Laboratories and builders of vacuum equipment need to pass a smooth 3/4 in tube, the glass or metal stem of an ion gauge, a probe or a gas line, into a chamber through a standard CF40 knife-edge port. They need an adapter from a CF40 flange to a hand-tightened quick coupling. The flange stays bolted on. The tube is moved or changed often, without tools and without marks on it.

The adapter must work on ports facing any way, and nothing may fall out when the coupling is slackened. Air pressure must not drive a closed tube into the chamber. A worn seal must be replaceable with the flange in place. Surfaces in vacuum carry no lubricant, plating or paint, and joints trap no gas. The adapter is not used above atmospheric pressure.

The maker is a vacuum-fittings shop with CNC milling, turning, grinding, sheet work, brazing and TIG welding. Outside suppliers cast, forge, mould, coat and heat-treat, and sell standard seals and hardware.

| Target or limit | Value |
|---|---|
| Yearly volume | 600 |
| Port, ISO 3669 CF40 | flange 69.3–70 mm across, 12.7–13 mm thick; recess 48.3 mm; knife tip on 41.9 mm, 0.6–0.7 mm deep, outer flank 20°; six M6 or 1/4-28 bolts on 58.7 mm |
| Copper gasket | 48.15 × 37 × 2 mm, with access for helium leak checks |
| Tube diameter | 19.05 ± 0.10 mm |
| Tube tilt when fully inserted | 1° at most |
| Clear passage into the chamber | 14 mm at least |
| Height above sealing face | 50 mm at most |
| Width behind the flange, for bolt spanners | 40 mm at most |
| Push to insert the tube | 40 N at most |
| Closing by hand | one turn, 2.5 N m at most |
| Working pressure | 10⁻⁷ mbar to atmosphere |
| Helium leak, short spray test at room temperature | 10⁻⁸ mbar·l/s at most |
| Temperature, including bake | −10 to 120 °C |

**Design reasoning**

**What the tube and the air ask for**

The port fixes one end of the adapter. The open questions are how to seal a tube that varies by 0.2 mm, and how to join the coupling to the flange without trapping gas.

Air pushes a closed tube inward with π/4 × 19.05² × 0.101 = 29 N. A positive stop should take that, not rubber friction. Pressure hardly loads the metal. In the coupling, the real loads are the force that squeezes the seal and the hand that tightens it. Glass must be protected from that hand.

**Sealing on glass without marking it**

| Option | Result |
|---|---|
| Metal sleeve that bites the tube | Marks metal, breaks glass, cannot be moved freely |
| Rubber ring in a fixed groove | 15% squeeze on a 2.62 mm cord is 0.39 mm of interference, dragged over the tube at every insertion |
| Ring in a counterbore in the body, under a loose pusher | Relaxes for insertion, but the ring stays behind when the pusher comes off, and is picked out past its own seat |
| Ring held in a loose ferrule, squeezed on the body's flat end | Relaxes for insertion; ring and ferrule come away together; the seat is open for wiping. Chosen |

FKM suits the 120 °C bake. An AS568-116 ring has an 18.72 mm bore, so it lightly grips a 19.05 mm tube before tightening.

The nut must not rub on the ring and twist it. Its lip therefore slips on the ferrule's flat metal top.

**A metal stop decides the squeeze**

The gland is 2.0 mm deep and the cord 2.62 mm. The ferrule meets the body after 0.62 mm, a squeeze of 0.62/2.62 = 24%. Over a cord tolerance of ±0.08 mm it is 21 to 26%. At 1.27 mm pitch this takes 0.49 turn.

I estimate 445 N to close a nominal ring. With friction of 0.1, the torque is 445 × (0.20 + 0.1 × (16.9 + 12.0)) = 1.4 N m. The terms in mm are the thread's lead over 2π, the thread's effective radius and the lip's radius. Turning harder loads metal on metal, not the glass.

The gland's outer wall leans in at 45° to a rounded 23.8 mm mouth. A nominal ring is 23.96 mm outside, so it snaps in and stays. The wall also turns the ring's bulge toward the tube.

Above that wall, a groove 26.2 mm across and 1.0 mm wide gives the rubber room. The ring fills 361 of about 424 mm³, or 85%. If the wall ran straight up from the top of the slope, the space would be about 363 mm³: full before any bake. The largest ring on the largest tube fills about 390 of 418 mm³, or 93%. At 120 °C FKM grows by roughly 5% in volume, which makes 98%, so the bake test must include that pair; if it overfills, the groove must be cut wider across.

**Guiding and stopping the tube**

The body's bore is 19.3 mm, which clears the largest tube by 0.15 mm. It runs 25.4 mm down to a shoulder, where the passage narrows to 15.9 mm. The slimmest tube can tilt by atan(0.35/25.1) = 0.8°. A 12 mm guide would allow 1.7°.

About 0.19 cm³ of gas lies round the tube in the bore. From a plain shoulder it could reach the chamber only past the tube's end, and a smooth end pressed down by 29 N may hold it back. So two notches, opposite each other and 1 mm deep, cross the shoulder to the passage. They cut 0.3 mm into the bore's wall, beyond the tube's edge, and a tube that leans over one leaves the other open. The shoulder between them remains the positive stop.

**One solid piece or two welded ones**

Cut from one 70 mm bar, flange and body would need 36.5 mm of length, or 1.11 kg of steel. Separate 70 and 32 mm bars take about 0.61 kg before cutting allowances. That saves roughly 300 kg of swarf a year, but adds a weld that must be leak-tight.

A weld at the flange's back would leave the socket gap open to vacuum: π/4 × (22.3² − 22.2²) × 8 = 28 mm³ of slowly escaping gas. So the weld goes on the chamber side and the gap opens to air. The neck stands on a step in the socket, and a thin spigot continues to the recess floor. There, two lips 1.5 mm thick meet flush. A relief groove 1.5 × 1.5 mm round the flange's lip stops the heavy disc from drawing heat from one side only.

**Thread and grip inside the spanner limit**

The thread is 1-3/16-20 UN. Its lead angle is 0.8°, so it holds itself. With its chamfers taken off, the body has 6.9 mm of full thread, or 5.4 pitches, all engaged when closed.

Stainless on stainless can gall. A PTFE dry film of 15 µm goes inside the nut, on the air side only. It takes 0.06 mm of the 0.13 mm play on the pitch diameter.

The nut is 34.6 mm across with a diamond knurl. At 2.5 N m the fingers hold 2500/17.3 = 145 N at the rim.

**Cutting the pieces at 600 a year**

Small lots of round parts suit bar work. Casting or forging tools would still leave every seal face and thread to machine.

| Piece | Material | Process | What it asks of the shape |
|---|---|---|---|
| Flange | 304L | Turn both sides; mill holes, slots, relief and rough knife flank; grind flank and tip | Slots and relief wide enough for a cutter |
| Body | 304L | Turn neck from bar; then seat, bore and thread in one chucking; mill shoulder notches with a slot cutter through the bore | Plain neck to grip, and thread run-out into it; passage wide enough for the slot cutter |
| Ferrule | 304 | Turn gland, bore and outside together; face top; tumble | Groove as wide as a 1 mm inside blade; rounded edges at the ring |
| Nut | 304 | Turn, knurl while solid, bore, thread, part off, face; coat inside | Thread ends below the lip; chamfers clean the knurl's ends |
| O-ring | FKM, 75 Shore A | Bought, AS568-116 | Room to bulge and swell |

Low-carbon 304L is for the two welded pieces. All metal pieces are passivated.

The knife flank falls toward the recess wall, where our lathe tools do not reach. Milling removes the bulk, and one grinding pass finishes flank and tip with marks running round the seal.

Two leak-check slots lie midway between bolts. They are 3.2 mm deep at the rim and 1.2 mm at the recess, which is shallower than the flank's root at 1.8 mm.

**From weld to bagged adapter**

1. Degrease flange and body, seat the neck, tack it, and TIG weld round the lips without filler.
2. Remove heat tint, passivate and clean for vacuum.
3. Snap the ring into the ferrule and lay it ring-down on the body.
4. Run on the coated nut.
5. Fit a plug, tighten, test with helium, slacken, cap and bag.

**Verdicts and weak spots**

| Target | Verdict |
|---|---|
| 600 a year | Met in method: bar work and one weld; not costed |
| CF40 port | Met: 69.3 × 12.7 mm, recess 48.3 mm, tip on 41.9 mm at 0.65 mm, flank 20°, six 6.75 mm holes on 58.7 mm |
| Gasket and leak check | Met: 48.3 mm recess and two slots |
| Tube 19.05 ± 0.10 mm | Fit met: 19.3 mm bore; sealing at both limits to be tested |
| Tilt 1° | Met: 0.8° |
| Passage 14 mm | Met: 15.9 mm |
| Height 50 mm | Met: 43.3 mm at first touch on the free ring, 42.7 mm closed |
| Width 40 mm | Met: 34.6 mm |
| Insertion 40 N | To be tested; estimate 10–24 N, from 0.8 N/mm × 60 mm × friction 0.2–0.5 |
| One turn | Met: 0.49 turn, or 0.55 with the thickest cord |
| 2.5 N m | Missed in the worst case: 1.4–2.0 N m for a nominal ring, but about 2.9 N m with the thickest cord, largest tube and friction of 0.15. Before release the 75 Shore A ring must give way to a softer FKM that closes with a fifth less force, 0.8 × 2.9 = 2.3 N m; it also presses less on a slim tube, so its hardness has to be settled by torque and leak tests. The model doesn't have the softer ring yet |
| 10⁻⁷ mbar and helium leak | To be tested; the rating aimed at is 10⁻⁸ mbar |
| −10 to 120 °C | To be tested, with a helium test after a bake; the rating aimed at is −20 to 150 °C |
| Any port direction, nothing falls out | Met for the adapter's own pieces with the nut slack but on its thread. Not shown for the tube: in a port facing down, only the ring's light grip holds it. The buyer must give the heaviest tube's weight, and the grip on the slimmest tube must be measured against it before release. With the nut off, ferrule and ring are loose and must be caught. The mouth overlaps a nominal ring by only 0.16 mm on diameter, and the smallest rings, about 23.6 mm outside, are not held in the ferrule |
| Closed tube kept out of the chamber | Met: the 15.9 mm passage stops even an 18.95 mm tube |
| Seal changed with the flange in place | Met: the nut comes off by hand, then the ferrule with its ring |
| No coating in vacuum, no trapped gas | Met: the only coating is on the air side, the weld's socket gap opens to air, and two notches vent the gap round the tube |

The metal stop has a price. A thin cord on a slim tube presses much less than a nominal pair, and a ring that has taken a set must be replaced, not tightened further.

Only rubber friction resists pulling the tube out, so the adapter has no rating above atmosphere.

design.py (build123d, millimetres) builds the pieces and their assembly, and ends with product, the parts list, where each made piece names the folder of its shop programs. Its other words: bodies: what moves as one, the first standing still; joins: how the copies of a body hold; joints: a tree, each at 0 in the pose drawn; stops: copies that meet at the end of a range; followers: pushed along until they touch; springs: their two ends; order: each copy with the way it comes from, and how far; show: about six seconds of the product at work; comes_out: pulls right out; part_of: the larger machine; yearly: how many are made in a year; spec: the ratings, loads, sizes and flows of such a product.

FILE: design.py
"""Vacuum adapter: CF40 (2.75 in) knife-edge flange to an O-ring quick coupling for 3/4 in tube."""
from math import pi, radians, tan

from build123d import *


# Flange: fixed CF40, 2.73 in across, knife edge to ASTM E2734, with clearance holes for M6 or 1/4-28 bolts
FLANGE_D, FLANGE_T, FLANGE_CHAMFER = 69.3, 12.7, 0.5
BOLTS, BOLT_CIRCLE, BOLT_HOLE, BOLT_CHAMFER = 6, 58.7, 6.75, 0.4
RECESS_D, FLOOR_DEPTH = 48.3, 1.3  # takes the CF40 copper gasket
KNIFE_D, KNIFE_DEPTH, KNIFE_FLANK, KNIFE_BACK = 41.9, 0.65, 20, 15  # flank to the face, back to the axis
ROOT_DEPTH = KNIFE_DEPTH + (RECESS_D - KNIFE_D) / 2 * tan(radians(KNIFE_FLANK))
FLOOR_D = KNIFE_D - 2 * (FLOOR_DEPTH - KNIFE_DEPTH) * tan(radians(KNIFE_BACK))
ROOT_R = 0.1  # 0.25 at most in the standard
SLOT_W, SLOT_DEPTH, SLOT_ANGLE = 1.8, 3.2, 180 / BOLTS
SLOT_INNER_DEPTH = 1.2  # the slots get shallower inward to clear the knife's flank
SLOT_SLOPE = (SLOT_DEPTH - SLOT_INNER_DEPTH) / ((FLANGE_D - RECESS_D) / 2)
SOCKET_D, SOCKET_CHAMFER = 22.3, 0.2
SOCKET_Z, STEP_CHAMFER = 4.7, 0.4  # the step that the neck stands on
THROUGH_D = 15.9  # clear bore
WELD_LIP, RELIEF_W, RELIEF_DEPTH = 1.5, 1.5, 1.5  # equal lips on neck and flange, flush with the floor, and the groove round them
SPIGOT_D = THROUGH_D + 2 * WELD_LIP
SPIGOT_BORE = SPIGOT_D + 0.1
RELIEF_D = SPIGOT_BORE + 2 * WELD_LIP

# Body: quick coupling for 3/4 in tube, z = 0 at its weld end
TUBE_D = 19.05
BORE_D, BORE_CHAMFER = TUBE_D + 0.25, 0.3
BODY_L, NECK_D, NECK_L = 35.2, 22.2, 23.6
SPIGOT_L = SOCKET_Z - FLOOR_DEPTH
NOSE_D, NOSE_L = 28.2, 2.8
THREAD_D, PITCH, THREAD_CHAMFER = 30.16, 1.27, 0.9  # 1-3/16-20 UN; a PTFE dry film in the nut keeps it from galling
THREAD_PLAY, CREST_PLAY = 0.13, 0.06  # off the body's pitch and major diameters, class 2A, with room for the film
TUBE_DEPTH = 25.4  # down to the shoulder that stops the tube
VENT_CUTTER, VENT_H, VENT_BITE = 8, 2, 0.3  # two notches across the shoulder, half their height below it, cut past the bore's wall to vent the gap round the tube
EDGE = 0.2  # broken edges

# O-ring: AS568-116, FKM of 75 Shore A
RING_ID, CORD = 18.72, 2.62
RING_R = (RING_ID + CORD) / 2

# Ferrule: the nut's bore centres it, and it holds the ring in a half-dovetail gland whose straight wall is the tube
FERRULE_D, FERRULE_T = 28.5, 3.2
GLAND_MOUTH, GLAND_DEPTH, GLAND_SLANT, GLAND_R = 23.8, 2.0, 45, 0.4  # the ring snaps in behind the rounded mouth, which presses it onto the tube
SWELL_D, SWELL_W = 26.2, 1.0  # groove at the gland's root, the ring's room to swell in a bake
GLAND_LIP = GLAND_DEPTH - SWELL_W
GLAND_EDGE_D = GLAND_MOUTH - 2 * GLAND_R * (1 / tan(radians(90 - GLAND_SLANT) / 2) - 1)  # the mouth before it is rounded
GLAND_D = GLAND_EDGE_D + 2 * GLAND_LIP * tan(radians(GLAND_SLANT))  # where the wall meets the groove
STROKE = CORD - GLAND_DEPTH  # from touching the free ring to the stop on the body, which sets the squeeze
SNUG = 0.1  # of that stroke, taken up with the nut run on lightly and no tube in

# Nut: z = 0 at its open end
NUT_D, NUT_H, LIP_T, LIP_BORE = 34.6, 18.5, 3.0, 19.5
NUT_TOP_CHAMFER, NUT_LOW_CHAMFER = 1.2, 0.8
KNURL_TEETH, KNURL_ROWS, KNURL_DEPTH, KNURL_PIT = 86, 16, 0.3, 0.75  # rolled diamond knurl; a pit's share of its pitch
NUT_MINOR, NUT_THREAD_L = 28.8, 12.5  # the plain bore above the thread shuts the ferrule in

# Heights above the sealing face
BODY_TOP = FLOOR_DEPTH + BODY_L
FERRULE_Z = BODY_TOP + STROKE - SNUG
NUT_Z = FERRULE_Z + FERRULE_T + LIP_T - NUT_H


def rim(part, d, z):
    """The round edge of diameter d at height z."""
    return part.edges().filter_by(GeomType.CIRCLE).filter_by(lambda e: abs(2 * e.radius - d) < 0.01 and abs(e.arc_center.Z - z) < 0.01)


def make_flange():
    with BuildPart() as flange:
        with BuildSketch(Plane.XZ):
            Polygon((SPIGOT_BORE / 2, FLOOR_DEPTH), (FLOOR_D / 2, FLOOR_DEPTH), (KNIFE_D / 2, KNIFE_DEPTH),
                    (RECESS_D / 2, ROOT_DEPTH), (RECESS_D / 2, 0), (FLANGE_D / 2, 0), (FLANGE_D / 2, FLANGE_T),
                    (SOCKET_D / 2, FLANGE_T), (SOCKET_D / 2, SOCKET_Z), (SPIGOT_BORE / 2, SOCKET_Z), align=None)
            with Locations((RELIEF_D / 2, FLOOR_DEPTH)):
                Rectangle(RELIEF_W, RELIEF_DEPTH, align=Align.MIN, mode=Mode.SUBTRACT)
        revolve(axis=Axis.Z)
        fillet(rim(flange, RECESS_D, ROOT_DEPTH), ROOT_R)
        chamfer(rim(flange, FLANGE_D, 0) + rim(flange, FLANGE_D, FLANGE_T), FLANGE_CHAMFER)
        chamfer(rim(flange, SOCKET_D, FLANGE_T), SOCKET_CHAMFER)
        chamfer(rim(flange, SPIGOT_BORE, SOCKET_Z), STEP_CHAMFER)
        with PolarLocations(BOLT_CIRCLE / 2, BOLTS):
            Hole(BOLT_HOLE / 2)
        chamfer(rim(flange, BOLT_HOLE, 0) + rim(flange, BOLT_HOLE, FLANGE_T), BOLT_CHAMFER)
        with BuildSketch(Plane.XZ.rotated((0, 0, SLOT_ANGLE))):
            inner = RECESS_D / 2 - ROOT_R
            Polygon((inner, 0), (FLANGE_D / 2, 0), (FLANGE_D / 2, SLOT_DEPTH), (inner, SLOT_INNER_DEPTH - ROOT_R * SLOT_SLOPE), align=None)
            mirror(about=Plane.YZ)
        extrude(amount=SLOT_W / 2, both=True, mode=Mode.SUBTRACT)
    return flange.part


def make_body():
    shoulder, stop = BODY_L - NOSE_L, BODY_L - TUBE_DEPTH
    with BuildPart() as body:
        with BuildSketch(Plane.XZ):
            Polygon((THROUGH_D / 2, 0), (SPIGOT_D / 2, 0), (SPIGOT_D / 2, SPIGOT_L), (NECK_D / 2, SPIGOT_L),
                    (NECK_D / 2, NECK_L), (THREAD_D / 2, NECK_L),
                    (THREAD_D / 2, shoulder - (THREAD_D - NOSE_D) / 2), (NOSE_D / 2, shoulder), (NOSE_D / 2, BODY_L),
                    (BORE_D / 2, BODY_L), (BORE_D / 2, stop), (THROUGH_D / 2, stop), align=None)
        revolve(axis=Axis.Z)
        chamfer(rim(body, THREAD_D, NECK_L), THREAD_CHAMFER)
        chamfer(rim(body, BORE_D, BODY_L) + rim(body, NECK_D, SPIGOT_L), BORE_CHAMFER)
        chamfer(rim(body, NOSE_D, BODY_L), EDGE)
        with Locations((0, 0, stop)), PolarLocations((BORE_D - VENT_CUTTER) / 2 + VENT_BITE, 2):
            Cylinder(VENT_CUTTER / 2, VENT_H, mode=Mode.SUBTRACT)
    return body.part


def make_ferrule():
    with BuildPart() as ferrule:
        with BuildSketch(Plane.XZ):
            Polygon((GLAND_EDGE_D / 2, 0), (FERRULE_D / 2, 0), (FERRULE_D / 2, FERRULE_T), (BORE_D / 2, FERRULE_T),
                    (BORE_D / 2, GLAND_DEPTH), (SWELL_D / 2, GLAND_DEPTH), (SWELL_D / 2, GLAND_LIP), (GLAND_D / 2, GLAND_LIP), align=None)
        revolve(axis=Axis.Z)
        fillet(rim(ferrule, GLAND_EDGE_D, 0) + rim(ferrule, GLAND_D, GLAND_LIP), GLAND_R)
        fillet(rim(ferrule, BORE_D, GLAND_DEPTH), EDGE)
        chamfer(rim(ferrule, FERRULE_D, 0) + rim(ferrule, FERRULE_D, FERRULE_T) + rim(ferrule, BORE_D, FERRULE_T), EDGE)
    return ferrule.part


def knurl_pit(width, height):
    """One four-sided pit of the knurl, its point toward the axis."""
    with BuildPart() as pit:
        with BuildSketch(Plane.YZ.offset(NUT_D / 2 + 0.02)):  # just outside the nut
            Polygon((width / 2, 0), (0, height / 2), (-width / 2, 0), (0, -height / 2), align=None)
        loft([pit.pending_faces[0], Vertex(NUT_D / 2 - KNURL_DEPTH, 0, 0)], ruled=True)
    return pit.part


def make_nut():
    under_lip = NUT_H - LIP_T
    row_step = (NUT_H - NUT_TOP_CHAMFER - NUT_LOW_CHAMFER) / (KNURL_ROWS - 1)
    pit = knurl_pit(KNURL_PIT * pi * NUT_D / KNURL_TEETH, KNURL_PIT * 2 * row_step)
    rows = [Location((0, 0, NUT_LOW_CHAMFER + row * row_step), (row + 0.5) * 180 / KNURL_TEETH) for row in range(KNURL_ROWS)]
    with BuildPart() as nut:
        with BuildSketch(Plane.XZ):
            Polygon((THREAD_D / 2, 0), (NUT_D / 2, 0), (NUT_D / 2, NUT_H), (LIP_BORE / 2, NUT_H), (LIP_BORE / 2, under_lip),
                    (NUT_MINOR / 2, under_lip), (NUT_MINOR / 2, NUT_THREAD_L), (THREAD_D / 2, NUT_THREAD_L), align=None)
        revolve(axis=Axis.Z)
        chamfer(rim(nut, NUT_D, NUT_H), NUT_TOP_CHAMFER)
        chamfer(rim(nut, NUT_D, 0), NUT_LOW_CHAMFER)
        chamfer(rim(nut, LIP_BORE, NUT_H), BORE_CHAMFER)
        chamfer(rim(nut, LIP_BORE, under_lip) + rim(nut, THREAD_D, 0), EDGE)
        with Locations(*rows), PolarLocations(0, KNURL_TEETH):
            add(pit, mode=Mode.SUBTRACT)
    return nut.part


def make_o_ring():
    with BuildPart() as ring:
        Torus(RING_R, CORD / 2)
    return ring.part


if __name__ == "__main__":
    assembly = Compound(children=[
        Location((0, 0, 0)) * make_flange(),  # Flange-1
        Location((0, 0, FLOOR_DEPTH)) * make_body(),  # Body-1
        Location((0, 0, BODY_TOP + CORD / 2)) * make_o_ring(),  # O-ring-1
        Location((0, 0, FERRULE_Z)) * make_ferrule(),  # Ferrule-1
        Location((0, 0, NUT_Z)) * make_nut(),  # Nut-1
    ])

TIGHT = -360 * (STROKE - SNUG) / PITCH  # degrees of the nut, clockwise to the stop
OFF = 7 * 360  # the nut leaves its thread

product = {
    "name": "CF40 to 3/4 in quick coupling adapter",
    "yearly": 600,
    "pieces": {
        "Flange": {"folder": "flange", "material": "stainless steel 304L", "finish": "stainless steel"},
        "Body": {"folder": "body", "material": "stainless steel 304L", "finish": "stainless steel",
                 "threads": [{"male": True, "d": THREAD_D, "pitch": PITCH, "from": [0, 0, NECK_L], "to": [0, 0, BODY_L - NOSE_L]}]},
        "Ferrule": {"folder": "ferrule", "material": "stainless steel 304", "finish": "stainless steel"},
        "Nut": {"folder": "nut", "material": "stainless steel 304", "finish": "stainless steel",
                "threads": [{"male": False, "d": THREAD_D, "pitch": PITCH, "from": [0, 0, 0], "to": [0, 0, NUT_THREAD_L]}]},
        "O-ring": {"bought": f"ORING {RING_ID}x{CORD}", "material": "rubber FKM", "finish": "#5a3a32 rubber"},
    },
    "bodies": {"frame": ["Flange-1", "Body-1", "O-ring-1"], "nut": ["Nut-1"], "ferrule": ["Ferrule-1"]},
    "joins": [["Body-1", "Flange-1", "weld"]],  # TIG without filler, face-on round the two lips, on the vacuum side
    "joints": [
        {"name": "nut", "type": "screw", "on": "frame", "moves": "nut", "at": [0, 0, NUT_Z], "axis": [0, 0, 1],
         "pitch": PITCH, "range": [TIGHT, OFF], "comes_out": True},  # the thread locks itself
        {"name": "ferrule", "type": "slide", "on": "frame", "moves": "ferrule", "at": [0, 0, FERRULE_Z], "axis": [0, 0, 1],
         "range": [SNUG - STROKE, SNUG]},  # it also turns, and lifts off with the O-ring in it once the nut is off
    ],
    "followers": [{"joint": "ferrule", "between": ["Ferrule-1", "Nut-1"], "toward": 1}],
    # The O-ring is the only spring; with a tube in, it is squeezed on four sides, not only end to end
    "springs": [{"copy": "O-ring-1", "from": ["frame", [0, 0, BODY_TOP]], "to": ["ferrule", [0, 0, BODY_TOP + CORD]]}],
    "stops": [{"joint": "ferrule", "at": SNUG - STROKE, "between": ["Ferrule-1", "Body-1"]}],  # this stops the nut too
    "order": [
        {"put": ["Flange-1"]},
        {"put": ["Body-1"], "from": [0, 0, 1], "travel": 15},
        {"group": "seal", "steps": [{"put": ["Ferrule-1"]}, {"put": ["O-ring-1"], "from": [0, 0, -1], "travel": 10}]},
        {"put": ["@seal"], "from": [0, 0, 1], "travel": 10},
        {"put": ["Nut-1"], "from": [0, 0, 1], "travel": 20},  # screwed on for the last seven turns
    ],
    "show": [{"move": {"nut": OFF}, "seconds": 2.2}, {"move": {"nut": 0}, "seconds": 2.2},
             {"move": {"nut": TIGHT}, "seconds": 1}, {"move": {"nut": 0}, "seconds": 0.6}],
    "part_of": "vacuum chamber",
    "spec": {
        "mates": [["Flange-1", "CF40 flange", [0, 0, 0], [0, 0, -1]],
                  ["Body-1", "quick coupling 19.05", [0, 0, NUT_Z + NUT_H], [0, 0, 1]]],
        "vacuum": ["Flange-1", "Body-1", "O-ring-1"], "mbar": 1e-8, "bake_c": 150, "range_c": [-20, 150], "bar": 1,
        "size": [FLANGE_D, FLANGE_D, NUT_Z + NUT_H], "grams": 410,
        "wetted": ["Flange-1", "Body-1", "O-ring-1"],
        # The 1 bar is the atmosphere outside, with vacuum in the bore; the adapter takes no overpressure
        "flows": [{"of": "air", "bar": 1, "in": [0, 0, NUT_Z + NUT_H - 1], "out": [0, 0, FLOOR_DEPTH + 1], "bore": 15.7}],
        "loads": [{"in": "Body-1", "bar": 1}, {"joint": "nut", "newton_metres": 2}],
        "work": [{"drive": "nut", "by": "hand", "out": "ferrule", "travel": STROKE, "newtons": 450}],
    },
}
